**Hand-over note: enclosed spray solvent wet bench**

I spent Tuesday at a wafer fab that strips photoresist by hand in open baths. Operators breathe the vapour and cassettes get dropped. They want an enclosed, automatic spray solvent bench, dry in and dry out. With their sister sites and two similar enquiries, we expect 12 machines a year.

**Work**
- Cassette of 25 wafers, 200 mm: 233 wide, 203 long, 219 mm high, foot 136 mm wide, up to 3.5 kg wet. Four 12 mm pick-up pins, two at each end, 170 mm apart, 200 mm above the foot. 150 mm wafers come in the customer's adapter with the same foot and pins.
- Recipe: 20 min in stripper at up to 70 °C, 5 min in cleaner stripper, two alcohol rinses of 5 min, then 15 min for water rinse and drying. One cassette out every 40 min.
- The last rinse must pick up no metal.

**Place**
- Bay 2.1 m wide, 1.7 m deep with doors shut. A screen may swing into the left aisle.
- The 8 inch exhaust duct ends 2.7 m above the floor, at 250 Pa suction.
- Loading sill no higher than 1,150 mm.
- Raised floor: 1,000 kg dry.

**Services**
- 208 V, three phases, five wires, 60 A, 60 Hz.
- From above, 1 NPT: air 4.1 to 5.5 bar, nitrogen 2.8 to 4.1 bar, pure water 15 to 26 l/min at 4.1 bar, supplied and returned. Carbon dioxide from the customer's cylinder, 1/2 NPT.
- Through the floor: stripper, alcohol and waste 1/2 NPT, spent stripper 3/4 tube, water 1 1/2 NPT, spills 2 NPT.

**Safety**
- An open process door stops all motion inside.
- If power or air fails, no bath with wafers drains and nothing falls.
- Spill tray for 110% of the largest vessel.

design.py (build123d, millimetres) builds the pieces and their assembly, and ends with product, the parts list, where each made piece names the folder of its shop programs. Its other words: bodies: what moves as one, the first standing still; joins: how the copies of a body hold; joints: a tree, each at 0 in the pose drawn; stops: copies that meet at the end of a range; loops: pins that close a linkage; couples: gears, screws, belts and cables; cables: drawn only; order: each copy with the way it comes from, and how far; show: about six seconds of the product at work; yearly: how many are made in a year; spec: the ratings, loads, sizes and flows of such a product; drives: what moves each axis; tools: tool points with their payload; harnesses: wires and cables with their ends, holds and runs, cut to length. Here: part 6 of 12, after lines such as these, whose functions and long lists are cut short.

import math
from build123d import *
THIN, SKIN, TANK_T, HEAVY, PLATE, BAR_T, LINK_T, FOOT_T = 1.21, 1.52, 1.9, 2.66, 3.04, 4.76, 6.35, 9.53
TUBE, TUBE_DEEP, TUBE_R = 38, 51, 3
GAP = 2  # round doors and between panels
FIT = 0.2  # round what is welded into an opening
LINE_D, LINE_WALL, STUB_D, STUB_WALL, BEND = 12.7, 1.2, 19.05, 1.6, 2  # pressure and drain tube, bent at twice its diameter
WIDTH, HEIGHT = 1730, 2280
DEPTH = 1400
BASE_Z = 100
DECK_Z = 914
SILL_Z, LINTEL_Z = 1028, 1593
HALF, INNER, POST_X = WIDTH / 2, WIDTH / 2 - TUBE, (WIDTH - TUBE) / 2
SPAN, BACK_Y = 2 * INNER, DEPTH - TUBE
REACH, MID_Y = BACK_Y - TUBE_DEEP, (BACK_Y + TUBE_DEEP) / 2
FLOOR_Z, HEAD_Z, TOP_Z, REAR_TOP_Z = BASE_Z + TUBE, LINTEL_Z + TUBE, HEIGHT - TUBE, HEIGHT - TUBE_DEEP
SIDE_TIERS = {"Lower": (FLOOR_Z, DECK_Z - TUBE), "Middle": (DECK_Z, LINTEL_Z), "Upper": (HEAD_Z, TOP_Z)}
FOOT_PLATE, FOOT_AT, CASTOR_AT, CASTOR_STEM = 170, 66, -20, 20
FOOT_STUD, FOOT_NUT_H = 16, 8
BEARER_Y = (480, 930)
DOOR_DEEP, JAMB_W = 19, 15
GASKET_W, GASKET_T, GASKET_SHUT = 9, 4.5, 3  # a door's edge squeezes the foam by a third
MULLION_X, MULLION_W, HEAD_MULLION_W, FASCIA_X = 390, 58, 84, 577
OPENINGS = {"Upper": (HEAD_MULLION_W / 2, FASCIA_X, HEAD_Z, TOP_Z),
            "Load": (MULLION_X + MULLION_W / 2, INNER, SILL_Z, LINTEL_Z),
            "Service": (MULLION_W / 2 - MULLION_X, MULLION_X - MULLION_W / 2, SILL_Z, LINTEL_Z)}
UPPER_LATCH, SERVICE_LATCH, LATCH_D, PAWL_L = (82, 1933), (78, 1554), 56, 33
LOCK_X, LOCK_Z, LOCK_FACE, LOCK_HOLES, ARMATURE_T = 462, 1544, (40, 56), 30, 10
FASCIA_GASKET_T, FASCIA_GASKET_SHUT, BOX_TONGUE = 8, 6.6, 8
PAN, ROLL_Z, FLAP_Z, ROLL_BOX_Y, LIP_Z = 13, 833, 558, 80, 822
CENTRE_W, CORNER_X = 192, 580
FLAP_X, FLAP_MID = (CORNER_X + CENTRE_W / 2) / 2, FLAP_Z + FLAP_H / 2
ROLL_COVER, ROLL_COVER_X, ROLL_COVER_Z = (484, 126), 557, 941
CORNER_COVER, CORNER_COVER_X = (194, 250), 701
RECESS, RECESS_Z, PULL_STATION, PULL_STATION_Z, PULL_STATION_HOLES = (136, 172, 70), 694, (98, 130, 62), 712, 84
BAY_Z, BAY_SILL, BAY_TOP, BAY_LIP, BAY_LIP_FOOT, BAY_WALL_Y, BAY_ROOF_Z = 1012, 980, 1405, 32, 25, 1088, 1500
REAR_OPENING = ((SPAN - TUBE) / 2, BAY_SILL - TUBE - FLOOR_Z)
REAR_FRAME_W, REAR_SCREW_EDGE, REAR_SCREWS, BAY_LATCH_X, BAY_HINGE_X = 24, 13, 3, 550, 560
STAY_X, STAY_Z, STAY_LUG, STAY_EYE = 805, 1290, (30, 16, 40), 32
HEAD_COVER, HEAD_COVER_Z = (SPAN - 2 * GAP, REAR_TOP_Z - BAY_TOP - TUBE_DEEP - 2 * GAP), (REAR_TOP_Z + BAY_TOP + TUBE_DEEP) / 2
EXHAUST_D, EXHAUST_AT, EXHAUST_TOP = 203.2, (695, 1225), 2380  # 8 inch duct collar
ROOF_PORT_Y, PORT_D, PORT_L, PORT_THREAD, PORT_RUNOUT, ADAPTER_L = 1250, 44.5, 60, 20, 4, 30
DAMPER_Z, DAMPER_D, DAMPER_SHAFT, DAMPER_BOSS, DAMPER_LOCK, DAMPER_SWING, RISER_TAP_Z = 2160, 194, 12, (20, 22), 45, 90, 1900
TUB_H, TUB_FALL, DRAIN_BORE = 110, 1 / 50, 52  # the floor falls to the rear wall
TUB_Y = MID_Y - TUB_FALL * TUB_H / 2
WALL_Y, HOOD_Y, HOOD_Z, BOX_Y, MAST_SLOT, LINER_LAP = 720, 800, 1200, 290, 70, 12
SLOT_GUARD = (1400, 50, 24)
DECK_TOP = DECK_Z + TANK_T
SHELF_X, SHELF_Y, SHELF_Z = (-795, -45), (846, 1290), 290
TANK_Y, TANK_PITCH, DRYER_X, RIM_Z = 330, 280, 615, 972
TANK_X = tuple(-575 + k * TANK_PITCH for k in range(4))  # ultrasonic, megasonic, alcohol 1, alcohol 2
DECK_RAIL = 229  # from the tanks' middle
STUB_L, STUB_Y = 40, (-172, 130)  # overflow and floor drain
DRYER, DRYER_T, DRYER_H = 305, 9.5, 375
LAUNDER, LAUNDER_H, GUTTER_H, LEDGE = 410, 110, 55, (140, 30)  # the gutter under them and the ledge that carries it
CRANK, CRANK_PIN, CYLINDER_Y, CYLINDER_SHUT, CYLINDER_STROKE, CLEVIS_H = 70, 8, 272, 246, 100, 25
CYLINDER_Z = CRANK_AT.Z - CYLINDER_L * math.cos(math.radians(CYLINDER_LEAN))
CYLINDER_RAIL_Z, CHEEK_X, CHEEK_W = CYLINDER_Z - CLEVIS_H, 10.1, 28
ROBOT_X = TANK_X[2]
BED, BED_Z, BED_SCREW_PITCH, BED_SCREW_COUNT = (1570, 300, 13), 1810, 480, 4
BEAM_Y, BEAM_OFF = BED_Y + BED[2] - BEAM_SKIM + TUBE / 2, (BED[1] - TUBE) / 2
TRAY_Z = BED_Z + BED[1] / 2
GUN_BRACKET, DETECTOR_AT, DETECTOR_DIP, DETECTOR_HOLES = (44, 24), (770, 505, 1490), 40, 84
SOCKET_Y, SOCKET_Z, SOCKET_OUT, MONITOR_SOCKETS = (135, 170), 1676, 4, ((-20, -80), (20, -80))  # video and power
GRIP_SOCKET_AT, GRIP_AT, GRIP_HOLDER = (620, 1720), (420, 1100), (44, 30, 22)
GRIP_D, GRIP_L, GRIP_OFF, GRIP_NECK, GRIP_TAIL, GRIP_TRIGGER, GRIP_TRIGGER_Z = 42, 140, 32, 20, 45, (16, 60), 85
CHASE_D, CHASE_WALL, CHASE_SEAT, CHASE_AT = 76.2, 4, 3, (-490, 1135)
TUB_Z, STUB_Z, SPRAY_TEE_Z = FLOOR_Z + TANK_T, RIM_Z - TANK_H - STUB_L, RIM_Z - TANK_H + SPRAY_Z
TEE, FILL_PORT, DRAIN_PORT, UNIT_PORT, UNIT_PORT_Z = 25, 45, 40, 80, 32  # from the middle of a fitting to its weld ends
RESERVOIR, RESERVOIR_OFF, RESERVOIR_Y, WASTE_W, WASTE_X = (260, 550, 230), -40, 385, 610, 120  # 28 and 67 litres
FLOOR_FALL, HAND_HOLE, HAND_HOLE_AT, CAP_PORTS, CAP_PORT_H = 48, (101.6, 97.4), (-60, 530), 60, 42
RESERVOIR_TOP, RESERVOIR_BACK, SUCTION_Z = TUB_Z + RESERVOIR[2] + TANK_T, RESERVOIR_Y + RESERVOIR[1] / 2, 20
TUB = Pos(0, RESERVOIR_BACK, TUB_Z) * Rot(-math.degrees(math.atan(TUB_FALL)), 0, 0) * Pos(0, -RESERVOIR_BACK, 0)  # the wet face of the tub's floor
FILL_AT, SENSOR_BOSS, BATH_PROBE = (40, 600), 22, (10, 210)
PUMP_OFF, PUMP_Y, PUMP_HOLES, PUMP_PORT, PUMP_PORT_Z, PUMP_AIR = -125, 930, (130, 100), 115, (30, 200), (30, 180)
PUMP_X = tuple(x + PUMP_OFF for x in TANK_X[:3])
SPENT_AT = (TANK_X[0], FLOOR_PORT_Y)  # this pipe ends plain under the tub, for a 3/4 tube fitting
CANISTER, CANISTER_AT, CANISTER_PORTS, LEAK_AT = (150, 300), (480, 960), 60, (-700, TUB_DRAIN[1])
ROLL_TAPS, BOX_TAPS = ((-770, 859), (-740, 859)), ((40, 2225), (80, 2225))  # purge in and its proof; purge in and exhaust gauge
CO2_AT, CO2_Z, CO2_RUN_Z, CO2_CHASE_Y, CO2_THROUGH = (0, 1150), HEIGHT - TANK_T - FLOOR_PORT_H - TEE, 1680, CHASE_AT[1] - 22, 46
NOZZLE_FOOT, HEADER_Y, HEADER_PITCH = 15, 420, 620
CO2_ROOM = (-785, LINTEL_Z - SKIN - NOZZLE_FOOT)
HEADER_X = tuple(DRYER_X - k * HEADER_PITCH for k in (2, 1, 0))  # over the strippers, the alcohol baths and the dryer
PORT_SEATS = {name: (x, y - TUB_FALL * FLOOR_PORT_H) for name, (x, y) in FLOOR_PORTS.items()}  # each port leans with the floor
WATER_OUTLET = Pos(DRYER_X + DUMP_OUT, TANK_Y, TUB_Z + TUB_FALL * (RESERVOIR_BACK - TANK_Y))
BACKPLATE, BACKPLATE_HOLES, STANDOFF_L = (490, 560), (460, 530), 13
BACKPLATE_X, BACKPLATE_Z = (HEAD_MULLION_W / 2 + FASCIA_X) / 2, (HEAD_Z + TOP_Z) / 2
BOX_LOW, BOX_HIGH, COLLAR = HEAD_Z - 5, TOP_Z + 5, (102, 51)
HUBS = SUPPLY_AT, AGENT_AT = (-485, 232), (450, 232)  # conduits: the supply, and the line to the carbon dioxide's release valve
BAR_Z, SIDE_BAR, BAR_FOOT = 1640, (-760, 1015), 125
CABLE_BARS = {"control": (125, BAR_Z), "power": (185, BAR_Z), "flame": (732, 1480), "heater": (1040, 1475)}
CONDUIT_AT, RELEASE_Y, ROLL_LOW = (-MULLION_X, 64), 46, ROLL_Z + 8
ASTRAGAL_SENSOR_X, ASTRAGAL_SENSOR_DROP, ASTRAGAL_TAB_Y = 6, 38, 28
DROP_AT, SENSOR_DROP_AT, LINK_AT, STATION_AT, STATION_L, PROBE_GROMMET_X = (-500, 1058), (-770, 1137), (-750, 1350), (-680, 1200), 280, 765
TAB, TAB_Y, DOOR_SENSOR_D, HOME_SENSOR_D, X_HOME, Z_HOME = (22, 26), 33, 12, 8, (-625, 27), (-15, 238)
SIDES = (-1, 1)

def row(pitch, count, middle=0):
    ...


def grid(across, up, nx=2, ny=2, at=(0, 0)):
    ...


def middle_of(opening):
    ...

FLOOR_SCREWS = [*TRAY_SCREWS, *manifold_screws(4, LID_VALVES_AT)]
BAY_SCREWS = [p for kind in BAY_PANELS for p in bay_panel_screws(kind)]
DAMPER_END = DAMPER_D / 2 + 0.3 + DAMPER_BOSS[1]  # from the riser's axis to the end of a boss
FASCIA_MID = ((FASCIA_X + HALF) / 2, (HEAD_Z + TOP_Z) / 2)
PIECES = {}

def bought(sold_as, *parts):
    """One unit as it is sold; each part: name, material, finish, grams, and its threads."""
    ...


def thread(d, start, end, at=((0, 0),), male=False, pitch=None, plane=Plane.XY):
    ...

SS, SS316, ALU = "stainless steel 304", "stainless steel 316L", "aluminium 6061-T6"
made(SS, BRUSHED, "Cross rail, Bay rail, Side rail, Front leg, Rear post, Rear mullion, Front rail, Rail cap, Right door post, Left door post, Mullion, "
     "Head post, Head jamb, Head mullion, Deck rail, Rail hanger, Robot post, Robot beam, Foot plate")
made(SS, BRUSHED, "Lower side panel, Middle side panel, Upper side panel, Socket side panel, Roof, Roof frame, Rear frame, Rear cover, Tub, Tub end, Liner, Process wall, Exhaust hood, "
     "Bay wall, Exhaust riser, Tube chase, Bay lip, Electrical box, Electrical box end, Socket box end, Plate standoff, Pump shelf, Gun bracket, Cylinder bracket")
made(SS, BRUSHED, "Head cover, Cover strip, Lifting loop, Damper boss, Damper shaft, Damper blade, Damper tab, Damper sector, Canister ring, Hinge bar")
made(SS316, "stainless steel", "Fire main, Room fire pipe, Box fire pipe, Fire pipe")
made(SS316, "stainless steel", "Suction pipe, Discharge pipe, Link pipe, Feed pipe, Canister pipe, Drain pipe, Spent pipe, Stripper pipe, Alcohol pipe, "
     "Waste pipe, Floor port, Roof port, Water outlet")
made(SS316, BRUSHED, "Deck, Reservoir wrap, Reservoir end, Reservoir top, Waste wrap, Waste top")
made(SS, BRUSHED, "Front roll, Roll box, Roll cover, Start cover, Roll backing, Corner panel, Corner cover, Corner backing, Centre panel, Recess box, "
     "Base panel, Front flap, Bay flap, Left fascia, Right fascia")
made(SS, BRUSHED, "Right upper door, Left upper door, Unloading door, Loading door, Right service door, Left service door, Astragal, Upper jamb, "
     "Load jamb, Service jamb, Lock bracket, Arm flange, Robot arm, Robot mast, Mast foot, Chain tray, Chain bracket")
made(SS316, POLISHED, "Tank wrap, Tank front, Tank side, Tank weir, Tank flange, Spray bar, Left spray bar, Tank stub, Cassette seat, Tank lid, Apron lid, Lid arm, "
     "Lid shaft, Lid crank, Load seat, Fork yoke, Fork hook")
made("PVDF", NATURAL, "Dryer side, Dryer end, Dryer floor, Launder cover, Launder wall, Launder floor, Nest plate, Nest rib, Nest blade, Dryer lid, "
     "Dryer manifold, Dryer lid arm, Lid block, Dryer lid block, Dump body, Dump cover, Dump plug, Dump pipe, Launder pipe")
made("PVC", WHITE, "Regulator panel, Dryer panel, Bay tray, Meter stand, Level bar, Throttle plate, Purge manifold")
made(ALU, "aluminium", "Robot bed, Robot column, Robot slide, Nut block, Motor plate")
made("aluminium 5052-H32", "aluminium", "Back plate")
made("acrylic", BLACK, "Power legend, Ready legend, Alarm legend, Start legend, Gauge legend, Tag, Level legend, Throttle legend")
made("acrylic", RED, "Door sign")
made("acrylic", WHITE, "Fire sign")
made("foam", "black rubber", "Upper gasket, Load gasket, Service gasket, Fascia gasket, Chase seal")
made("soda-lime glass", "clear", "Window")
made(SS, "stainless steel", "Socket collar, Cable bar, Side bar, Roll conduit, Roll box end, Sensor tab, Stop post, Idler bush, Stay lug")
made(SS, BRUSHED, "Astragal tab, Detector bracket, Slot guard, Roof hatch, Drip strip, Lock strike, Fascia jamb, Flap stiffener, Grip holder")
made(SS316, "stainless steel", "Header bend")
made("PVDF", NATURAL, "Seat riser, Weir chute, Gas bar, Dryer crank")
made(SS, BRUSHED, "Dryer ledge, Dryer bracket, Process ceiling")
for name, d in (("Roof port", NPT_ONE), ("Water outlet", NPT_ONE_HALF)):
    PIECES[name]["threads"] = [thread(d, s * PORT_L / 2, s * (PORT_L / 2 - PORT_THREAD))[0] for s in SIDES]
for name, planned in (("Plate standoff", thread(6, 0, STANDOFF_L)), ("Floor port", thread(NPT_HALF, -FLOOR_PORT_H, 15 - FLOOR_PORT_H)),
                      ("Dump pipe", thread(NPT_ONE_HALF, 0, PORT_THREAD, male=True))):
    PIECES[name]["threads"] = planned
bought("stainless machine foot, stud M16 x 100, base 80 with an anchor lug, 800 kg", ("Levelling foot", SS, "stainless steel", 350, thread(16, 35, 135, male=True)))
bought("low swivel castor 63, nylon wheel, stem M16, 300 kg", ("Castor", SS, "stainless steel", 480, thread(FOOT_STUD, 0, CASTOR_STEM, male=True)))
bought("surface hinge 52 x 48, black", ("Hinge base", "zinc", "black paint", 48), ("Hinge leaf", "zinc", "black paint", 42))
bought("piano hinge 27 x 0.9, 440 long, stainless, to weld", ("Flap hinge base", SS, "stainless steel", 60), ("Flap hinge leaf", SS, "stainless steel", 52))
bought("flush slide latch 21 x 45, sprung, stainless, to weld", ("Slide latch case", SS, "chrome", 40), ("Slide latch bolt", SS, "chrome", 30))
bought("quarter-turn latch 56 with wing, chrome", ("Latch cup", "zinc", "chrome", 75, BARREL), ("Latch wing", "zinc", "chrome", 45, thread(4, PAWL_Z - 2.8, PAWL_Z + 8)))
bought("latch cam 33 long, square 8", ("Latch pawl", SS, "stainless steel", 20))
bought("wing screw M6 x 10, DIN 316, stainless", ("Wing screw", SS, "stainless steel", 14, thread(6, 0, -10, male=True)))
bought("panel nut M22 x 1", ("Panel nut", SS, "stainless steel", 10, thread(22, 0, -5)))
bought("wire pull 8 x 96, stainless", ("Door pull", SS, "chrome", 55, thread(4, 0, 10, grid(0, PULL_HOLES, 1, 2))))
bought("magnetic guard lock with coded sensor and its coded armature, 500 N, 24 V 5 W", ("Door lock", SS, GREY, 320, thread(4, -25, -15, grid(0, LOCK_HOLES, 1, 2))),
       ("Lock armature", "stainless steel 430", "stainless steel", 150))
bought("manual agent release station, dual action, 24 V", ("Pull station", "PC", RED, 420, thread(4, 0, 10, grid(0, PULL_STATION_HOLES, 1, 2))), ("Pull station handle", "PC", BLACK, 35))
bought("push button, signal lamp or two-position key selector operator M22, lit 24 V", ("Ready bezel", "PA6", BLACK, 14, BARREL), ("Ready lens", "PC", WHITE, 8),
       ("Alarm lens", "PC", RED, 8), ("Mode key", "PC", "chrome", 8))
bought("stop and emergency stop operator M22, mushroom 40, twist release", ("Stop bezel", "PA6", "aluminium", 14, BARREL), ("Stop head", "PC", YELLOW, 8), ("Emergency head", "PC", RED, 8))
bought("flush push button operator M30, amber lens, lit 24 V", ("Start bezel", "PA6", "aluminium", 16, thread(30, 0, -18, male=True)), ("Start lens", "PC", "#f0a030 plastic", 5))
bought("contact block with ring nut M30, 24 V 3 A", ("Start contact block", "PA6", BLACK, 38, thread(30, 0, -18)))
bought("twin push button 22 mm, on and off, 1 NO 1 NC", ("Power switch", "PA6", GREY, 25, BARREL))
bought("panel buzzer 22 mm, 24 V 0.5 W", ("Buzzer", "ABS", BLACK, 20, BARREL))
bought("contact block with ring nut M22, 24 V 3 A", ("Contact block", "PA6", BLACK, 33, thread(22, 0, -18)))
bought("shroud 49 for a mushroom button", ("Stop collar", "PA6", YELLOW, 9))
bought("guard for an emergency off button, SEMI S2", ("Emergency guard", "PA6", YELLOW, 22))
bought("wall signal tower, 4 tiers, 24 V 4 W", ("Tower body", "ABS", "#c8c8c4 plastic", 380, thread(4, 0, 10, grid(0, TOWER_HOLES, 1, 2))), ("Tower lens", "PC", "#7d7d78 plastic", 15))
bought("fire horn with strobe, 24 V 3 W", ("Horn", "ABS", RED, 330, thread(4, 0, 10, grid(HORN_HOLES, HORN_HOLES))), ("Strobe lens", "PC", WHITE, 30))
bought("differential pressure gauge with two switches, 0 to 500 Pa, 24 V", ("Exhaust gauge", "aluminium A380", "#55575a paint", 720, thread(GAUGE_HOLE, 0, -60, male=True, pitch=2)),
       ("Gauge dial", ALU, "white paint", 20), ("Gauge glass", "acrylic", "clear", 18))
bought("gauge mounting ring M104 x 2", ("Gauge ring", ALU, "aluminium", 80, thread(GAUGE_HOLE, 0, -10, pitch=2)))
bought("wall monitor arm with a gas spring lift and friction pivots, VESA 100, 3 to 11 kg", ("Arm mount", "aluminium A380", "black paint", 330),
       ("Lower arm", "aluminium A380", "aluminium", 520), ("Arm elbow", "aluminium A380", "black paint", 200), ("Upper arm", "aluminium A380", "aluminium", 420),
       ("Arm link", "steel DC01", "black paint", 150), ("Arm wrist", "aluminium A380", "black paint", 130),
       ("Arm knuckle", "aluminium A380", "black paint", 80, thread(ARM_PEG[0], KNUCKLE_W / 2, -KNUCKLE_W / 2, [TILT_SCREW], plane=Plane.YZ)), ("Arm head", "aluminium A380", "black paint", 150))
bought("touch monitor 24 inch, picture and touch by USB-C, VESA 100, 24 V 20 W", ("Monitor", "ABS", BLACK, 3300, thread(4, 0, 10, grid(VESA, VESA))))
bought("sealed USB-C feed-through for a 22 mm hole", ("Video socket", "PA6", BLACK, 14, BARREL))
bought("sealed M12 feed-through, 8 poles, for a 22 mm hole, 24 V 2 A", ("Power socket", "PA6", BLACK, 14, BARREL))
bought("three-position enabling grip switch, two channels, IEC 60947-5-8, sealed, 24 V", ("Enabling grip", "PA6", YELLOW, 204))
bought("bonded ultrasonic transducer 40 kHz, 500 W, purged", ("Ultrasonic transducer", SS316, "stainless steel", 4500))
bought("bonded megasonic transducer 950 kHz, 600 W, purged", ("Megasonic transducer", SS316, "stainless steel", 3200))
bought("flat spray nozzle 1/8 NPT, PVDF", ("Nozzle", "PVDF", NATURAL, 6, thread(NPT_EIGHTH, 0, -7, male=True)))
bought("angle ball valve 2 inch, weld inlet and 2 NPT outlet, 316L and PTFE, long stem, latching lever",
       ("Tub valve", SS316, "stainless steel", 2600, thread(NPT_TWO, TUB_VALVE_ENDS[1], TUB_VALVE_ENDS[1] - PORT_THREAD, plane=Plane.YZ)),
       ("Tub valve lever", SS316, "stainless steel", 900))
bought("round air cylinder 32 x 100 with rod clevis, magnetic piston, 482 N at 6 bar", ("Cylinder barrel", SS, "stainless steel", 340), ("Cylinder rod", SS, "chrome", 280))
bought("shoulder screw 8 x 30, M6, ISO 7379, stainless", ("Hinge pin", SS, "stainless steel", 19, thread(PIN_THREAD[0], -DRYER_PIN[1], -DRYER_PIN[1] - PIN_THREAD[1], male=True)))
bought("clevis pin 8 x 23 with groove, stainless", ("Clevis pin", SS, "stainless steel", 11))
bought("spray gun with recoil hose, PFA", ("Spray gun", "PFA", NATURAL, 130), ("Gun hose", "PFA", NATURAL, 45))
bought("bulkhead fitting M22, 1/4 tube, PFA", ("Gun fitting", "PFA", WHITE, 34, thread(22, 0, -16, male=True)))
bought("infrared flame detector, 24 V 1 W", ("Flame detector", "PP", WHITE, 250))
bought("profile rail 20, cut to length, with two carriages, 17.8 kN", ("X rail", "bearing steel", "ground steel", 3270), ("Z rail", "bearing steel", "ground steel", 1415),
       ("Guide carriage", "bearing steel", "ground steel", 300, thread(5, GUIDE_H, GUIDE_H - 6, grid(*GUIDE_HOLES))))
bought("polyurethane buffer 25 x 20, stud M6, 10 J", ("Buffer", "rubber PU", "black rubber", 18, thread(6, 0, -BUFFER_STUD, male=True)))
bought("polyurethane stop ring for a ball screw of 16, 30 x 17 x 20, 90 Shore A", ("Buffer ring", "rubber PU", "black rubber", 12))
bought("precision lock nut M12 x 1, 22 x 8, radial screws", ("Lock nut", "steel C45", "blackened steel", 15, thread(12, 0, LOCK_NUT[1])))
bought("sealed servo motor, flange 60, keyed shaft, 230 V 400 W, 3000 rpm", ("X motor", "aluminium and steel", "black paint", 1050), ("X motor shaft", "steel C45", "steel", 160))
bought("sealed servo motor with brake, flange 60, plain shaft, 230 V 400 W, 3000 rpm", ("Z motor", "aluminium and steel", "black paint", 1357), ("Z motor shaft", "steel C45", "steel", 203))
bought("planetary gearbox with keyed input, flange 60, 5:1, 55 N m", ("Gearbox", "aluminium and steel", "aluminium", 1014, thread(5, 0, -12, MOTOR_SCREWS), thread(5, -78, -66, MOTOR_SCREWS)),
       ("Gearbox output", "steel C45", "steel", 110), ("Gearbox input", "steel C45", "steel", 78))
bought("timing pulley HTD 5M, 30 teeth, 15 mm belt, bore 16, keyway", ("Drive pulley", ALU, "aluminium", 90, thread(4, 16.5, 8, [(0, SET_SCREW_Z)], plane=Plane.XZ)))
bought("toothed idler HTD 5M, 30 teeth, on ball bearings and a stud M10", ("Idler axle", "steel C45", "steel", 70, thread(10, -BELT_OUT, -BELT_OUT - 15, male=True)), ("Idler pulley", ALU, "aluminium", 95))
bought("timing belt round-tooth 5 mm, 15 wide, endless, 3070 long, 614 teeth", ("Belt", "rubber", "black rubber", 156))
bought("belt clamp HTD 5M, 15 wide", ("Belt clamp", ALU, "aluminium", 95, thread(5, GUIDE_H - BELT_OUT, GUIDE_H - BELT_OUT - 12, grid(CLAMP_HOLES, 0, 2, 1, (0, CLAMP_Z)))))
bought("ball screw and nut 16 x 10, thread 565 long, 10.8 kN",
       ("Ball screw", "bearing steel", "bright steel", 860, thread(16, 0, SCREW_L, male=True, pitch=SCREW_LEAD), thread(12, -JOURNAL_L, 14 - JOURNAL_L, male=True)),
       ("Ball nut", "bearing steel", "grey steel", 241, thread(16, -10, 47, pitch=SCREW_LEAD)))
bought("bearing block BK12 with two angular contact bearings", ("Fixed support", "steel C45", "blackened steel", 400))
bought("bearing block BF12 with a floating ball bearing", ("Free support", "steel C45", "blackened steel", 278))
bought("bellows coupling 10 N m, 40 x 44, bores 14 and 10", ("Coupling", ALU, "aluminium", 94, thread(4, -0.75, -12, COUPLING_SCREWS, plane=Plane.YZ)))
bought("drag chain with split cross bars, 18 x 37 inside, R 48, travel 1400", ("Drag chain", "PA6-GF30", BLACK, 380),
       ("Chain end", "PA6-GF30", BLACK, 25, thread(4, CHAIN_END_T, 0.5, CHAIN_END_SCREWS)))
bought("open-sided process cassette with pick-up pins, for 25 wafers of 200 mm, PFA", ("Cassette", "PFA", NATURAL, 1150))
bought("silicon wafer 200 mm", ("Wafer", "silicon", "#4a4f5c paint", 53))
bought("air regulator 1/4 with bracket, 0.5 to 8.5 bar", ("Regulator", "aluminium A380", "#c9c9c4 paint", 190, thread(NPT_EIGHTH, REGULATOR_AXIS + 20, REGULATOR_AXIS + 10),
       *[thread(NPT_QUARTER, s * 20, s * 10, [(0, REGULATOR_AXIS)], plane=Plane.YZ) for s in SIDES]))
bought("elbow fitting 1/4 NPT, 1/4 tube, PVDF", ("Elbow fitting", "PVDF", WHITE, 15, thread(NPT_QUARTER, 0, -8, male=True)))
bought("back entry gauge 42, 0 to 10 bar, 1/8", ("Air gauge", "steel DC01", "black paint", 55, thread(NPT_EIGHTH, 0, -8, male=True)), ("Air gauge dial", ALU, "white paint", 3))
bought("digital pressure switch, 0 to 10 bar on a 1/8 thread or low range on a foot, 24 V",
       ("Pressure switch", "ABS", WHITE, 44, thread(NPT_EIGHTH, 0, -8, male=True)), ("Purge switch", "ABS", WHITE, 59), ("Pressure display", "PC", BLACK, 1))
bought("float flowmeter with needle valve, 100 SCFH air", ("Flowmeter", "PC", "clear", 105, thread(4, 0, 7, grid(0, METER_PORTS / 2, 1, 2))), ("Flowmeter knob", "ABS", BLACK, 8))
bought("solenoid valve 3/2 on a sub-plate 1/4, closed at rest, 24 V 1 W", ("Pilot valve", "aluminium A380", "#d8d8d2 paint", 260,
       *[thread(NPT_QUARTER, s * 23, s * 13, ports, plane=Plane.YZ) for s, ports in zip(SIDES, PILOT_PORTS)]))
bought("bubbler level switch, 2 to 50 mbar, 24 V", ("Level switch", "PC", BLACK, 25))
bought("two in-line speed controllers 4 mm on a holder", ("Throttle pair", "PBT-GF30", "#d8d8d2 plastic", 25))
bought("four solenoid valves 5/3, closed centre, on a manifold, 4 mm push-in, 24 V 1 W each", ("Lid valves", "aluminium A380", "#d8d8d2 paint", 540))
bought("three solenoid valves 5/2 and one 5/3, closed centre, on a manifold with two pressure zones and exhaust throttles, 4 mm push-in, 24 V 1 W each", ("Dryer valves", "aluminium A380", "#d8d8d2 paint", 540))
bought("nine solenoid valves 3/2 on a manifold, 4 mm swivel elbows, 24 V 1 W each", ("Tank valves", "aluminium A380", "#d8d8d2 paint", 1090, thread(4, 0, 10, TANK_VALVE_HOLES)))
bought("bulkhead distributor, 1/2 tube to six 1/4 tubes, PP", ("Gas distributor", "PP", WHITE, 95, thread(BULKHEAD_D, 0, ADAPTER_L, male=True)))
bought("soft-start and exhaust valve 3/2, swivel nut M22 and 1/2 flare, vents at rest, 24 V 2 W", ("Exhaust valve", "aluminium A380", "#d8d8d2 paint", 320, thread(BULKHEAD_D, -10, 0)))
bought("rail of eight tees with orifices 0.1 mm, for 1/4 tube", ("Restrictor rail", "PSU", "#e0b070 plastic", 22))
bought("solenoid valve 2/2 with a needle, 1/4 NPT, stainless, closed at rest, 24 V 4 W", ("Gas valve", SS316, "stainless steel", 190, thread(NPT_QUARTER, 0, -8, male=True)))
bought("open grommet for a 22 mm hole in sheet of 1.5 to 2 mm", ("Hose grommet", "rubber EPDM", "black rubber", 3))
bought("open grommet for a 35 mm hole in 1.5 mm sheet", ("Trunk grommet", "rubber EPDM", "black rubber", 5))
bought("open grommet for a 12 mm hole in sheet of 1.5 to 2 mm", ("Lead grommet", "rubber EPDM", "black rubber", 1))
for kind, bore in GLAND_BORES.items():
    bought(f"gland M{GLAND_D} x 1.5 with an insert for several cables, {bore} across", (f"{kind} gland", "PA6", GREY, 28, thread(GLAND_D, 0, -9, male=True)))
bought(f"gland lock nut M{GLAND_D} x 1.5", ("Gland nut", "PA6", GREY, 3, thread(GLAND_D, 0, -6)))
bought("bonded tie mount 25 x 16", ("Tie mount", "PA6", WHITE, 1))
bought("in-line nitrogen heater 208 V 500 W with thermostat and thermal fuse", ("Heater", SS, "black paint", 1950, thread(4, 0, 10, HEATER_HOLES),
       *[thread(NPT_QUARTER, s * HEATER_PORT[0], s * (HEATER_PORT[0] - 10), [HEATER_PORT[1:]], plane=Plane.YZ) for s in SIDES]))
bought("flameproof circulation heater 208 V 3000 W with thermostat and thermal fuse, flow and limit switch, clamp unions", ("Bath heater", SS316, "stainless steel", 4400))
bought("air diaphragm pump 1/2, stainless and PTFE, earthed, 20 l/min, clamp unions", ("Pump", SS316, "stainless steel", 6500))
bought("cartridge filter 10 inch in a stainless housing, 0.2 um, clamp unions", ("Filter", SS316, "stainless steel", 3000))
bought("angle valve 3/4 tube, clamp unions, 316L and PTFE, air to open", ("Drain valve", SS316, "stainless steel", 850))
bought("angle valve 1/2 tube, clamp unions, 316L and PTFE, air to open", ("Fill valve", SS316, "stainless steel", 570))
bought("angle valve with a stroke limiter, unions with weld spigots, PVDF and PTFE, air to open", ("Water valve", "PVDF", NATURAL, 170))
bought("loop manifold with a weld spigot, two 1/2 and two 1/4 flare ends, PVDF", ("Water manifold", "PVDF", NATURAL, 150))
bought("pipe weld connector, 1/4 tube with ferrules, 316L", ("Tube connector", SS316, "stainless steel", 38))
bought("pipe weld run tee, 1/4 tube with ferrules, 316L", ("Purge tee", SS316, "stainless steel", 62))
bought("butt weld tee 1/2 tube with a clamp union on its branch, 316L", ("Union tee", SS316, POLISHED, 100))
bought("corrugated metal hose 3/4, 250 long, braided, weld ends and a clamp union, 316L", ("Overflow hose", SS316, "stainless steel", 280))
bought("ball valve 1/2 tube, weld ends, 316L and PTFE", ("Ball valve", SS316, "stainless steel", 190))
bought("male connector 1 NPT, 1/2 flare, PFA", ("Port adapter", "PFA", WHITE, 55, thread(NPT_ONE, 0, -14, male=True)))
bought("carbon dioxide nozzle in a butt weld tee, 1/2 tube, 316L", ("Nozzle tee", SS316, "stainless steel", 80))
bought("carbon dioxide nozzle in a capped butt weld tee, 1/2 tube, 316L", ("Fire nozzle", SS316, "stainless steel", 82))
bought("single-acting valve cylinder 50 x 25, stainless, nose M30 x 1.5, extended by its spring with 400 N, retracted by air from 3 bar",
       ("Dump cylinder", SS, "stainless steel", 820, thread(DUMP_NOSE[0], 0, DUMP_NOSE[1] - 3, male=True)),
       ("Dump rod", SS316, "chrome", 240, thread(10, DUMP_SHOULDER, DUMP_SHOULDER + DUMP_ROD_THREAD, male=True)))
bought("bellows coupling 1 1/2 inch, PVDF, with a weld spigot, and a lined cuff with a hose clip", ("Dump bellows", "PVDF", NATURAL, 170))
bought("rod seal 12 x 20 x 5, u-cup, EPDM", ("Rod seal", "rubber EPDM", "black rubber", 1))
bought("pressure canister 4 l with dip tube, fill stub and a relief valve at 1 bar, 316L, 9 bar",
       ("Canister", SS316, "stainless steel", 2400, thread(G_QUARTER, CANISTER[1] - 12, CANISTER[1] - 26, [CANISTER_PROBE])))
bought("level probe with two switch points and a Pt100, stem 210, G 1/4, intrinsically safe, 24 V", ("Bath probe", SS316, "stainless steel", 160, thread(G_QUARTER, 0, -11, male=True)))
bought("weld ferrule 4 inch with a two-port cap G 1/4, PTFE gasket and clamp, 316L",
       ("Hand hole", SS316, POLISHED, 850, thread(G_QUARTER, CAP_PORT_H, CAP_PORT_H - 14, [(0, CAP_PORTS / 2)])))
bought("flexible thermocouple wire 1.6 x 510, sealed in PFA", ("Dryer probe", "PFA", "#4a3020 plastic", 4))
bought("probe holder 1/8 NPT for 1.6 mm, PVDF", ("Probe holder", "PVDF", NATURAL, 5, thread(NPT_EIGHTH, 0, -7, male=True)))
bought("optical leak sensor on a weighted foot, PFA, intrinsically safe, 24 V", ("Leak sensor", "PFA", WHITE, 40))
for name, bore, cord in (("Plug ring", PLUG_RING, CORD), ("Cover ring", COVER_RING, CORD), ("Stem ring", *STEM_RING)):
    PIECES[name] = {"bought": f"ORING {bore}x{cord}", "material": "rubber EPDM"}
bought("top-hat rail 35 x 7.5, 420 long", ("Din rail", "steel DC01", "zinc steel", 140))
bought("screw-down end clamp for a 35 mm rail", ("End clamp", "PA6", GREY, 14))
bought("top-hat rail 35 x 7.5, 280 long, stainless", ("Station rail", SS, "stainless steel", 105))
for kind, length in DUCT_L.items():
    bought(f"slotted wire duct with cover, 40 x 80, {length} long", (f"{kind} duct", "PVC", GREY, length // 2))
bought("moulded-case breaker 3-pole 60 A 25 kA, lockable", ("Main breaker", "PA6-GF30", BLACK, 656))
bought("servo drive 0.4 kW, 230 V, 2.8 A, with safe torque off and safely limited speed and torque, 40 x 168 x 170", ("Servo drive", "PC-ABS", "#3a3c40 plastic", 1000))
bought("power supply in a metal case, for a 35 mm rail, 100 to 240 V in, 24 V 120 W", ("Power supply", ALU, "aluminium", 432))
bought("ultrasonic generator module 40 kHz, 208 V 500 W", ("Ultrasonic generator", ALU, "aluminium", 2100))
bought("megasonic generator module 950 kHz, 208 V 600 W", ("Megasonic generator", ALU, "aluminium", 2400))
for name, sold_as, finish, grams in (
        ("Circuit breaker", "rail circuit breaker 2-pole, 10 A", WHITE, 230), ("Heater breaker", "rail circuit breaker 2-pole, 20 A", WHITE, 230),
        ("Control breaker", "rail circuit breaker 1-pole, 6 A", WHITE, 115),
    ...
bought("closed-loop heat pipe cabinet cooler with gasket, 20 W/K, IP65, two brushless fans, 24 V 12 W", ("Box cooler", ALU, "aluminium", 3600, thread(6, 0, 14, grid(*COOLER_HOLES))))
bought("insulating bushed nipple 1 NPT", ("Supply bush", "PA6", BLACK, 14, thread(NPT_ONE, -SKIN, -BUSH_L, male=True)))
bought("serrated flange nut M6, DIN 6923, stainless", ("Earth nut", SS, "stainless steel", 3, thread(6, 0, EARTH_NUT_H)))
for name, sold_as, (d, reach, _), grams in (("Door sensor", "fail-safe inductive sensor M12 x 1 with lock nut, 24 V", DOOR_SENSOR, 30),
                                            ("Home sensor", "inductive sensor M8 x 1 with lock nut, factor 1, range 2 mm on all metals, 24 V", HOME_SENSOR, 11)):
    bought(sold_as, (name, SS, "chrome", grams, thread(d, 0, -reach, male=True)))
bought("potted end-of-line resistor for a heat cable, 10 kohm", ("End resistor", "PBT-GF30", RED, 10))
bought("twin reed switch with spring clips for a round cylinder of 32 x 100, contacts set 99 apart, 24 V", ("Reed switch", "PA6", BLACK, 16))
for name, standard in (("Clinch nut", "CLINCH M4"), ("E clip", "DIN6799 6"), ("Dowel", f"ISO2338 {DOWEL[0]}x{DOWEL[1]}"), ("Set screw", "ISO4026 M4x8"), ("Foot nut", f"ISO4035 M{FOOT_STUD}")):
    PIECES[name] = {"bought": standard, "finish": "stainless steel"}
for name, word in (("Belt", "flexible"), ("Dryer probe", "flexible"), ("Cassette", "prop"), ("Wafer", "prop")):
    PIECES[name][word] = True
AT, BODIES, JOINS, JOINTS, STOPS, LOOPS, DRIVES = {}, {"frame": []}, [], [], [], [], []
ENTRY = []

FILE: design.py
BENCHES = [[]]  # the machine's steps, then those of each group that is being built aside
UP, DOWN, FORE, AFT, LEFT, RIGHT = (0, 0, 1), (0, 0, -1), (0, -1, 0), (0, 1, 0), (-1, 0, 0), (1, 0, 0)
ALONG_X, ALONG_Y = Rot(0, 90, 0), Rot(90, 0, 0)


def front(x, z, y=0, turn=0):
    """A piece whose z looks to the front, its y up."""
    return Pos(x, y, z) * Rot(90, 0, 0) * Rot(0, 0, turn)


def rear(x, z, y=DEPTH):
    return Pos(x, y, z) * Rot(0, 0, 180) * Rot(90, 0, 0)


def side(s, x, y, z):
    """A piece whose z looks to the left (-1) or right (1), its y up."""
    return Pos(x, y, z) * Rot(0, 0, 90 * s) * Rot(90, 0, 0)


def flipped(place, z=0):
    return place * Pos(0, 0, z) * Rot(0, 180, 0)


def axis_of(place, way=UP):
    return [round(v, 6) + 0 for v in (place * Pos(*way)).position - place.position]


def copies(piece, places, body="frame", **joins):
    """Names the copies of a piece at these places, and joins each to the copies listed."""
    places = [places] if isinstance(places, Location) else list(places)
    names = [f"{piece}-{len(AT.get(piece, [])) + k + 1}" for k in range(len(places))]
    AT.setdefault(piece, []).extend(places)
    BODIES.setdefault(body, []).extend(names)
    JOINS.extend([name, other, how] for how, others in joins.items() for name in names for other in others)
    return names


def place_of(copy):
    piece, number = copy.rsplit("-", 1)
    return AT[piece][int(number) - 1]


def enter(*moves):
    """The way out of the cabinet that the next steps take, after their own first move."""
    ENTRY[:] = [move for move in moves if any(move)]


def step(names, way, travel=60, **more):
    """One step of the order; way is a direction, or a list of moves from the place outward."""
    path = list(way) if isinstance(way[0], (list, tuple)) else [[v * travel for v in way]]
    BENCHES[-1].append({"put": names, "path": path + (ENTRY if len(BENCHES) == 1 else []), **more})
    return names


def put(piece, places, way=None, travel=60, body="frame", **joins):
    """Copies that go in at one step; without a way, along their own z."""
    names = copies(piece, places, body, **joins)
    return step(names, way or axis_of(AT[piece][-1]), travel)


def aside():
    BENCHES.append([])


def bring(group, way, travel=60, **more):
    steps = BENCHES.pop()
    BENCHES[-1].append({"group": group, "steps": [{"put": steps[0]["put"]}] + steps[1:]})
    step(["@" + group], way, travel, **more)


def screws(kind, d, length, face, at, z=0, body="frame"):
    """Screws at places on a face, their heads bearing at z over it. Those of the robot, pumps, lids and latches go in with threadlocker."""
    name = f"{kind} screw M{d}x{length}"
    if d == 3:
        bought(f"countersunk screw with cross recess M{d} x {length}, stainless", (name, SS, "stainless steel", 0.5, thread(d, -0.62 * d, -length, male=True)))
    elif kind == "Flange":
        bought(f"flanged button head socket screw M{d} x {length}, ISO 7380-2, stainless", (name, SS, "stainless steel", 2 + length // 5, thread(d, 0, -length, male=True)))
    else:
        standard = {"Cap": "ISO4762", "Pan": "ISO7045", "Sunk": "ISO10642"}[kind]
        PIECES[name] = {"bought": f"{standard} M{d}x{length}", "finish": "blackened steel" if kind == "Sunk" else "stainless steel"}
    return put(name, [face * Pos(x, y, z) for x, y in at], travel=length + 12, body=body)


def by_rear(x, y):
    """Out of the plenum through one of the lower rear openings."""
    lane = max(y, 1100)
    enter((0, lane - y, 0), (0 if abs(x) > 130 else WIDTH / 4 - x, 0, 0), (0, 600, 0))


def joint(name, kind, on, at, axis, span=None, **more):
    JOINTS.append({"name": name, "type": kind, "on": on, "moves": name, "at": list(at), "axis": list(axis), **({"range": list(span)} if span else {}), **more})


def cross_rail(y, top, ends_on, piece="Cross rail", turn=0):
    return put(piece, Pos(0, y, top - TUBE / 2) * Rot(turn, 0, 0) * ALONG_X, UP, 20, weld=ends_on)


# Frame
LEG_Y, REAR_Y, DOORS_Z, HEADS_Z = PAN + TUBE / 2, DEPTH - TUBE / 2, (SILL_Z + LINTEL_Z) / 2, (HEAD_Z + TOP_Z) / 2
front_base = cross_rail(LEG_Y, FLOOR_Z, [])
legs, rear_posts, side_rails = {}, {}, {}
for s in SIDES:
    legs[s] = put("Front leg", Pos(s * POST_X, LEG_Y, (BASE_Z + SILL_Z) / 2), (s, 0, 0), weld=front_base)
    side_rails[s, FLOOR_Z] = put("Side rail", Pos(s * POST_X, MID_Y, FLOOR_Z - TUBE / 2) * ALONG_Y, (s, 0, 0), weld=legs[s])
    rear_posts[s] = put("Rear post", Pos(s * POST_X, REAR_Y, (BASE_Z + REAR_TOP_Z) / 2), AFT, weld=side_rails[s, FLOOR_Z])
    side_rails[s, DECK_Z] = put("Side rail", Pos(s * POST_X, MID_Y, DECK_Z - TUBE / 2) * ALONG_Y, (s, 0, 0), weld=legs[s] + rear_posts[s])
both_legs = legs[-1] + legs[1]
rear_rails = {top: cross_rail(REAR_Y, top, rear_posts[-1] + rear_posts[1]) for top in (FLOOR_Z, BAY_SILL)}
rear_rails[HEIGHT] = put("Front rail", Pos(0, REAR_Y, REAR_TOP_Z + TUBE_DEEP / 2) * Rot(90, 0, 0) * ALONG_X, UP, 20, weld=rear_posts[-1] + rear_posts[1])
for s in SIDES:
    put("Rail cap", side(s, s * (HALF - SKIN), REAR_Y, REAR_TOP_Z + TUBE_DEEP / 2) * Rot(0, 0, 90), weld=rear_rails[HEIGHT])
bay_rail = put("Bay rail", Pos(0, REAR_Y, BAY_TOP + TUBE_DEEP / 2) * Rot(90, 0, 0) * ALONG_X, UP, 20, weld=rear_posts[-1] + rear_posts[1])
flap_rail = cross_rail(LEG_Y, FLAP_Z + TUBE / 2, both_legs)
bearers = [put("Cross rail", TUB * Pos(0, y, -TANK_T - TUBE / 2) * ALONG_X, UP, 20, weld=side_rails[-1, FLOOR_Z] + side_rails[1, FLOOR_Z])[0] for y in BEARER_Y]
deck_sides = side_rails[-1, DECK_Z] + side_rails[1, DECK_Z]
deck_rails = [cross_rail(TANK_Y + s * DECK_RAIL, DECK_Z, deck_sides, "Deck rail", -90) for s in SIDES]
put("Dryer ledge", Pos(DRYER_X, TANK_Y - DECK_RAIL + TUBE / 2, DECK_TOP - LAUNDER_H - DRYER_T), AFT, weld=deck_rails[0])
wall_rail = cross_rail(WALL_Y + 10, DECK_Z, deck_sides)
hangers = [put("Rail hanger", Pos(s * (INNER - TUBE / 2), TANK_Y + CYLINDER_Y, (DECK_Z + CYLINDER_RAIL_Z) / 2), (-s, 0, 0), weld=side_rails[s, DECK_Z])[0] for s in SIDES]
cylinder_rail = put("Cross rail", Pos(0, TANK_Y + CYLINDER_Y, CYLINDER_RAIL_Z - TUBE / 2) * ALONG_X, DOWN, 20, weld=hangers)
put("Cylinder bracket", [Pos(x, TANK_Y + CYLINDER_Y, CYLINDER_Z) for x in TANK_X], weld=cylinder_rail)
put("Dryer bracket", Pos(DRYER_X, TANK_Y + CYLINDER_Y, CYLINDER_RAIL_Z), weld=cylinder_rail)
CORNERS = [(s, f, Pos(s * (POST_X - FOOT_AT), y - f * FOOT_AT, BASE_Z - FOOT_T) * Rot(0, 0, turn))
           for s, f, y, turn in ((1, 1, REAR_Y, 0), (-1, 1, REAR_Y, 90), (-1, -1, LEG_Y, 180), (1, -1, LEG_Y, 270))]
for s, f, corner in CORNERS:
    put("Foot plate", corner, DOWN, weld=side_rails[s, FLOOR_Z] + (rear_rails[FLOOR_Z] if f > 0 else front_base))

# Tub, with a reservoir under each stripper tank and the waste tank under the alcohol baths
aside()
tub = put("Tub", TUB * Pos(0, TUB_Y, -TANK_T), weld=bearers)
tub_ends = [put("Tub end", TUB * side(s, s * (INNER - GAP - TANK_T), TUB_Y, TUB_H / 2 - TANK_T), weld=tub)[0] for s in SIDES]
put("Pump shelf", Pos(0, PUMP_Y, SHELF_Z), weld=tub)
floor_ports = {name: put("Floor port", TUB * Pos(*at), weld=tub) for name, at in PORT_SEATS.items()}
put("Water outlet", WATER_OUTLET, weld=tub)
put("Canister ring", TUB * Pos(*CANISTER_AT), weld=tub)
VESSELS = [("Reservoir", x + RESERVOIR_OFF, RESERVOIR[0]) for x in TANK_X[:2]] + [("Waste", WASTE_X, WASTE_W)]
vessel_tops, suction_pipes = [], []
for (kind, x, w), pump_x in zip(VESSELS, PUMP_X):
    at = Pos(x, RESERVOIR_Y, TUB_Z)
    aside()
    wrap = put(f"{kind} wrap", at)
    for s in SIDES:
        put("Reservoir end", at * side(1, s * (w - TANK_T) / 2, 0, 0), (s, 0, 0), weld=wrap + tub)
    vessel_tops.append(put(f"{kind} top", at * Pos(0, 0, RESERVOIR[2]), weld=wrap + BODIES["frame"][-2:]))
    put("Hand hole", Pos(x, 0, RESERVOIR_TOP) * Pos(*HAND_HOLE_AT), weld=vessel_tops[-1])
    suction_pipes.append(put("Suction pipe", Pos(pump_x, RESERVOIR_BACK, TUB_Z + SUCTION_Z), AFT, weld=wrap))
    bring(f"vessel {len(vessel_tops)}", UP, 300)
vessel_tops.append(vessel_tops[-1])
spent_pipe = put("Spent pipe", Pos(*SPENT_AT, BASE_Z), weld=tub)
bring("tub", [(0, 0, 45), (0, DEPTH, 0)])
overflows = [put("Overflow hose", Pos(x, TANK_Y + STUB_Y[0], RESERVOIR_TOP), weld=top) for x, top in zip(TANK_X, vessel_tops)]
for s, end in zip(SIDES, tub_ends):
    put("Drip strip", TUB * Pos(s * (INNER - GAP - TANK_T), TUB_Y, TUB_H - TANK_T) * Rot(0, 0, 90 - 90 * s), [(0, 0, 20), (s * 80, 0, 0)], weld=[end])
put("Rear mullion", Pos(0, REAR_Y, FLOOR_Z + REAR_OPENING[1] / 2), AFT, weld=rear_rails[FLOOR_Z] + rear_rails[BAY_SILL])

# Front below the sill
roll_box = put("Roll box", Pos(0, PAN, SILL_Z), FORE, 100, weld=both_legs)
for s in SIDES:
    put("Roll box end", side(-s, s * INNER, (PAN + ROLL_BOX_Y) / 2, (SILL_Z + ROLL_LOW) / 2), FORE, 100, weld=roll_box + legs[s])
roll_taps = put("Tube connector", [rear(*at, ROLL_BOX_Y) for at in ROLL_TAPS], [(0, 60, 0), (0, 0, 300)], weld=roll_box)
aside()
roll = put("Front roll", front(0, (SILL_Z + ROLL_Z) / 2), weld=both_legs + roll_box)
put("Roll backing", [front(x, ROLL_COVER_Z, HEAVY + PLATE) for x in row(ROLL_COVER_X, 3)], AFT, weld=roll)
bring("front roll", FORE)
base_panel = put("Base panel", front(0, (BASE_Z + FLAP_Z - GAP) / 2), weld=both_legs + flap_rail)
for s in SIDES:
    aside()
    corner_panel = put("Corner panel", front(s * (HALF + CORNER_X) / 2, FLAP_MID, turn=90 - 90 * s), weld=legs[s])
    put("Corner backing", front(s * CORNER_COVER_X, FLAP_MID, HEAVY + PLATE), AFT, weld=corner_panel)
    bring(f"corner {s}", FORE)
aside()
centre_panel = put("Centre panel", front(0, FLAP_MID), weld=flap_rail + roll_box)
put("Recess box", rear(0, RECESS_Z, SKIN + RECESS[2]), weld=centre_panel)
bring("centre panel", FORE)

# Head frame
door_posts = {s: put(piece, Pos(s * POST_X, TUBE_DEEP / 2, DOORS_Z), UP, weld=legs[s]) for s, piece in zip(SIDES, ("Left door post", "Right door post"))}
mullions = {s: put("Mullion", Pos(s * MULLION_X, TUBE / 2, DOORS_Z) * Rot(0, 90 - 90 * s, 0), UP, weld=roll_box) for s in SIDES}
lintel = cross_rail(TUBE_DEEP / 2, HEAD_Z, [name for s in SIDES for name in door_posts[s] + mullions[s]], "Front rail")
head_posts = {s: put("Head post", Pos(s * POST_X, SKIN + TUBE_DEEP / 2, HEADS_Z) * Rot(0, 90 - 90 * s, 0), UP, weld=lintel) for s in SIDES}
head_jambs = put("Head jamb", [Pos(s * (FASCIA_X + TUBE / 2), SKIN + TUBE / 2, HEADS_Z) * Rot(0, 90 - 90 * s, 0) for s in SIDES], UP, weld=lintel)
head_mullion = put("Head mullion", front(0, HEADS_Z), UP, weld=lintel)
top_rail = cross_rail(TUBE_DEEP / 2, HEIGHT, head_posts[-1] + head_posts[1] + head_jambs + head_mullion, "Front rail")
for s in SIDES:
    for top, rail in ((HEAD_Z, lintel), (HEIGHT, top_rail)):
        put("Rail cap", side(s, s * (HALF - SKIN), TUBE_DEEP / 2, top - TUBE / 2), weld=rail)
        side_rails[s, top] = put("Side rail", Pos(s * POST_X, MID_Y, top - TUBE / 2) * ALONG_Y, (s, 0, 0), weld=rail + rear_rails.get(top, rear_posts[s]))
JAMB_Y = DOOR_DEEP + GASKET_SHUT
JAMBS = [(kind, front(s * middle_of(OPENINGS[kind])[0], middle_of(OPENINGS[kind])[1], JAMB_Y)) for kind in OPENINGS for s in SIDES[kind == "Service":]]
for kind, place in JAMBS:
    put(f"{kind} jamb", place * Pos(0, 0, -SKIN), weld=lintel)
FASCIA_JAMBS = [front(s * FASCIA_MID[0], FASCIA_MID[1], SKIN + FASCIA_GASKET_SHUT) for s in SIDES]

fascia_jambs = [put("Fascia jamb", place * Pos(0, 0, -SKIN), weld=lintel + top_rail + head_posts[s] + [post]) for s, place, post in zip(SIDES, FASCIA_JAMBS, head_jambs)]
LOCKS = {s: front(s * LOCK_X, LOCK_Z, TUBE, 90 - 90 * s) for s in SIDES}
for s in SIDES:
    put("Lock bracket", LOCKS[s], AFT, weld=mullions[s])
SENSOR_TABS = [rear(s * (HEAD_MULLION_W + TAB[0]) / 2, UPPER_LATCH[1], TAB_Y) for s in SIDES] + [rear(SERVICE_LATCH[0], LINTEL_Z - TAB[0] / 2, TAB_Y) * Rot(0, 0, 90)]
for place, on in zip(SENSOR_TABS, (head_mullion, head_mullion, lintel)):
    put("Sensor tab", place, weld=on)
ASTRAGAL_TAB = rear(ASTRAGAL_SENSOR_X, LINTEL_Z - ASTRAGAL_SENSOR_DROP, ASTRAGAL_TAB_Y)
put("Astragal tab", ASTRAGAL_TAB, weld=lintel)

# Deck and partitions
deck = put("Deck", Pos(0, TANK_Y, DECK_Z), [(0, 0, 10), (WIDTH, 0, 0)], weld=wall_rail)


def fit_sheet(piece, place, nuts, way, travel, welded_to):
    """A partition, its clinch nuts pressed in beforehand."""
    aside()
    sheet = put(piece, place, weld=welded_to)
    put("Clinch nut", nuts, press=sheet)
    bring(piece.lower(), way, travel)
    return sheet


liners = [put("Liner", side(1, s * (INNER - SKIN / 2) - SKIN / 2, TUBE_DEEP, DECK_Z - LINER_LAP), [(0, 0, 4), (-s * 60, 0, 0)],
              weld=side_rails[s, DECK_Z] + side_rails[s, HEAD_Z])[0] for s in SIDES]
sill_lip = put("Bay lip", Pos(0, BACK_Y, BAY_SILL) * Rot(90, 0, 180), [(0, 0, 10), (0, 60, 0)], weld=rear_rails[BAY_SILL])
hood = fit_sheet("Exhaust hood", Pos(0, HOOD_Y, BAY_Z), [flipped(Pos(x, y, BAY_Z - SKIN)) for x, y in FLOOR_SCREWS], UP, HEIGHT - BAY_Z + 10, liners + sill_lip)
bay_wall = fit_sheet("Bay wall", Pos(0, BAY_WALL_Y, BAY_Z), [front(x, BAY_Z + z, BAY_WALL_Y - SKIN) for x, z in BAY_SCREWS], UP, HEIGHT - BAY_Z + 10, hood + liners)
station_rail = put("Station rail", rear(*STATION_AT, BAY_WALL_Y), travel=320, weld=bay_wall)
aside()
process_wall = put("Process wall", front(0, DECK_TOP, WALL_Y), weld=deck + hood + liners)
ceiling = put("Process ceiling", Pos(0, WALL_Y, LINTEL_Z), FORE, weld=process_wall + liners)
DETECTORS = [side(-s, s * DETECTOR_AT[0], *DETECTOR_AT[1:]) * Rot(DETECTOR_DIP, 0, 0) * Rot(0, 0, 90 + 90 * s) for s in SIDES]
aside()
header = last = put("Header bend", Pos(CO2_ROOM[0], WALL_Y - CO2_THROUGH, CO2_ROOM[1]))
for x in HEADER_X:
    last = put("Fire nozzle" if x == DRYER_X else "Nozzle tee", Pos(x, HEADER_Y, CO2_ROOM[1]) * Rot(180, 0, 0), RIGHT, weld=last + ceiling)
    if x != DRYER_X:
        last = put("Fire pipe", side(1, x + TEE, HEADER_Y, CO2_ROOM[1]), weld=last)
bring("fire header", DOWN, 200)
put("Detector bracket", DETECTORS, FORE, 200, weld=process_wall)
bring("process wall", UP, HEIGHT - DECK_Z + 10)
put("Slot guard", Pos(0, 2 * TANK_Y - BOX_Y - SLOT_GUARD[2], LINTEL_Z - 2 * SKIN), [(0, -60, -5), (0, 0, 720)], weld=ceiling)
cable_bars = {name: put("Cable bar", side(1, SKIN - INNER, *CABLE_BARS[name]), UP, 1000, weld=liners)[0] for name in ("flame", "heater")}
conduit = put("Roll conduit", Pos(*CONDUIT_AT, SILL_Z), travel=HEIGHT - SILL_Z + 10, weld=roll_box)
robot_posts = [put("Robot post", Pos(s * (INNER - TUBE / 2), BEAM_Y, (LINTEL_Z + HEIGHT - DOOR_DEEP - GAP) / 2), (-s, 0, 0), weld=side_rails[s, HEAD_Z] + side_rails[s, HEIGHT])[0] for s in SIDES]
side_bar = put("Side bar", Pos(SIDE_BAR[0], BOX_Y + LINE_D - BAR_FOOT, BOX_LOW - LINE_D / 2), travel=HEIGHT - BAY_Z + 10, weld=hood)
robot_beams = [cross_rail(BEAM_Y, BED_Z + s * BEAM_OFF + TUBE / 2, robot_posts, "Robot beam") for s in SIDES]
put("Chain tray", Pos(ROBOT_X, BEAM_Y, TRAY_Z), weld=robot_beams[1])
aside()
box = put("Electrical box", Pos(0, BOX_Y, HEADS_Z), weld=lintel + top_rail + side_bar + conduit)
box_ends = [put(piece, side(s, s * (INNER - SKIN), (TUBE_DEEP + BOX_Y) / 2, HEADS_Z), weld=box + head_posts[s])[0] for s, piece in zip(SIDES, ("Socket box end", "Electrical box end"))]
cable_bars.update({name: put("Cable bar", side(1, SKIN - INNER, *CABLE_BARS[name]), FORE, 200, weld=box_ends)[0] for name in ("power", "control")})
put("Roof port", [Pos(*at, BOX_HIGH + PORT_L / 2) for at in HUBS], weld=box)
put("Plate standoff", [front(s * BACKPLATE_X + x, BACKPLATE_Z + z, BOX_Y - SKIN) for s in SIDES for x, z in grid(*BACKPLATE_HOLES)], weld=box)
inner_tap = put("Tube connector", front(*BOX_TAPS[1], BOX_Y - SKIN), weld=box)
bring("electrical box", [(0, BOX_TONGUE + GAP, 0), (0, 0, 730)])
put("Slot guard", rear(0, BOX_LOW - SLOT_GUARD[1] / 2, BOX_Y), [(0, 30, 20), (0, 0, 700)], weld=box)
purge_tee = put("Purge tee", rear(*BOX_TAPS[0], BOX_Y), weld=box)[0]
gauge_taps = put("Tube connector", rear(*BOX_TAPS[1], BOX_Y), weld=box) + inner_tap
put("Socket collar", side(-1, THIN / 2 - POST_X, sum(SOCKET_Y) / 2, SOCKET_Z), weld=box_ends[:1])
put("Roof frame", Pos(0, MID_Y, HEIGHT - TANK_T - BAR_T), weld=top_rail + rear_rails[HEIGHT])
riser = put("Exhaust riser", Pos(*EXHAUST_AT, BAY_Z), UP, HEIGHT - BAY_Z + 10, weld=hood + bay_wall)
riser_tap = put("Tube connector", side(-1, EXHAUST_AT[0] - EXHAUST_D / 2, EXHAUST_AT[1], RISER_TAP_Z), weld=riser)
damper = rear(EXHAUST_AT[0], DAMPER_Z, EXHAUST_AT[1])
bosses = [put("Damper boss", place * Pos(0, 0, DAMPER_END - DAMPER_BOSS[1]), [axis_of(place, (0, 0, 12)), (-300, 0, 0), (0, 400, 0)], weld=riser) for place in (flipped(damper), damper)]
tab = put("Damper tab", damper * Pos(0, 0, DAMPER_END), weld=bosses[1])
spindle = put("Damper shaft", damper, travel=320, body="damper")
put("Damper blade", damper * side(-1, (0.5 - DAMPER_SHAFT) / 2, 0, 0), UP, 320, "damper", weld=spindle)
sector = put("Damper sector", damper * Pos(0, 0, DAMPER_END + LINK_T), body="damper", weld=spindle)
wing_screw = put("Wing screw", damper * Pos(DAMPER_LOCK, 0, DAMPER_END + LINK_T + PLATE))
joint("damper", "hinge", "frame", damper.position, FORE, (0, DAMPER_SWING), holds_by=sector + tab)
STOPS += [{"joint": "damper", "at": end, "between": sector + wing_screw} for end in (0, DAMPER_SWING)]
chase = put("Tube chase", Pos(*CHASE_AT, BAY_Z), UP, BAY_ROOF_Z - BAY_Z + 10, weld=hood + bay_wall)
bay_lip = put("Bay lip", rear(0, BAY_TOP, DEPTH - PAN), DOWN, weld=bay_rail)
put("Stay lug", [flipped(Pos(s * STAY_X, BACK_Y + TUBE_R + STAY_LUG[1] / 2, BAY_TOP - SKIN)) * Rot(0, 0, 90 + 90 * s) for s in SIDES], weld=bay_lip)
REAR_COVERS = [rear(s * (TUBE + REAR_OPENING[0]) / 2, FLOOR_Z + REAR_OPENING[1] / 2, DEPTH - THIN) for s in SIDES]
for place in REAR_COVERS:
    put("Rear frame", place * Pos(0, 0, -BAR_T), weld=rear_rails[FLOOR_Z])
for s in SIDES:
    put("Cover strip", rear(s * (INNER - REAR_FRAME_W / 2), HEAD_COVER_Z, DEPTH - SKIN - BAR_T), weld=rear_posts[s])
    for tier, (low, high) in SIDE_TIERS.items():
        piece = "Socket side panel" if (s, tier) == (-1, "Upper") else f"{tier} side panel"
        put(piece, side(s, s * HALF, MID_Y + (tier == "Upper") * SKIN / 2, (low + high - FIT) / 2), weld=side_rails[s, low])
grip_holder = put("Grip holder", Pos(-HALF - GRIP_OFF, *GRIP_AT), LEFT, weld=["Middle side panel-1"])

for _, _, corner in CORNERS:
    put("Castor", corner * Pos(CASTOR_AT, CASTOR_AT, 0) * Rot(0, 0, 180), DOWN)
    aside()
    put("Levelling foot", corner * Pos(FOOT_AT, FOOT_AT, FOOT_T - BASE_Z) * Rot(0, 0, 45))
    put("Foot nut", corner * Pos(FOOT_AT, FOOT_AT, -FOOT_NUT_H))
    bring(f"foot {len(AT['Foot nut'])}", DOWN)

station = front(0, PULL_STATION_Z, RECESS[2])
enter()
step(copies("Pull station", station) + copies("Pull station handle", station), FORE, 100)
enter((FLAP_X, 0, 0), (0, -200, 0))
screws("Pan", 4, 10, flipped(station), grid(0, PULL_STATION_HOLES, 1, 2), SKIN)


def by_service_doors(x, lift):
    enter((0, 0, lift), (-x, 0, 0), (0, -WALL_Y, 0))


# Probes of the vessels
for place in AT["Hand hole"]:
    enter((0, -CYLINDER_Y, 0), (0, 0, LINTEL_Z - DECK_Z), (-place.position.X, 0, 0), (0, -WALL_Y, 0))
    put("Bath probe", place * Pos(0, CAP_PORTS / 2, CAP_PORT_H), travel=BATH_PROBE[1] + 5)

# Tanks
floor_stubs, spray_tees, level_taps = [], [], []
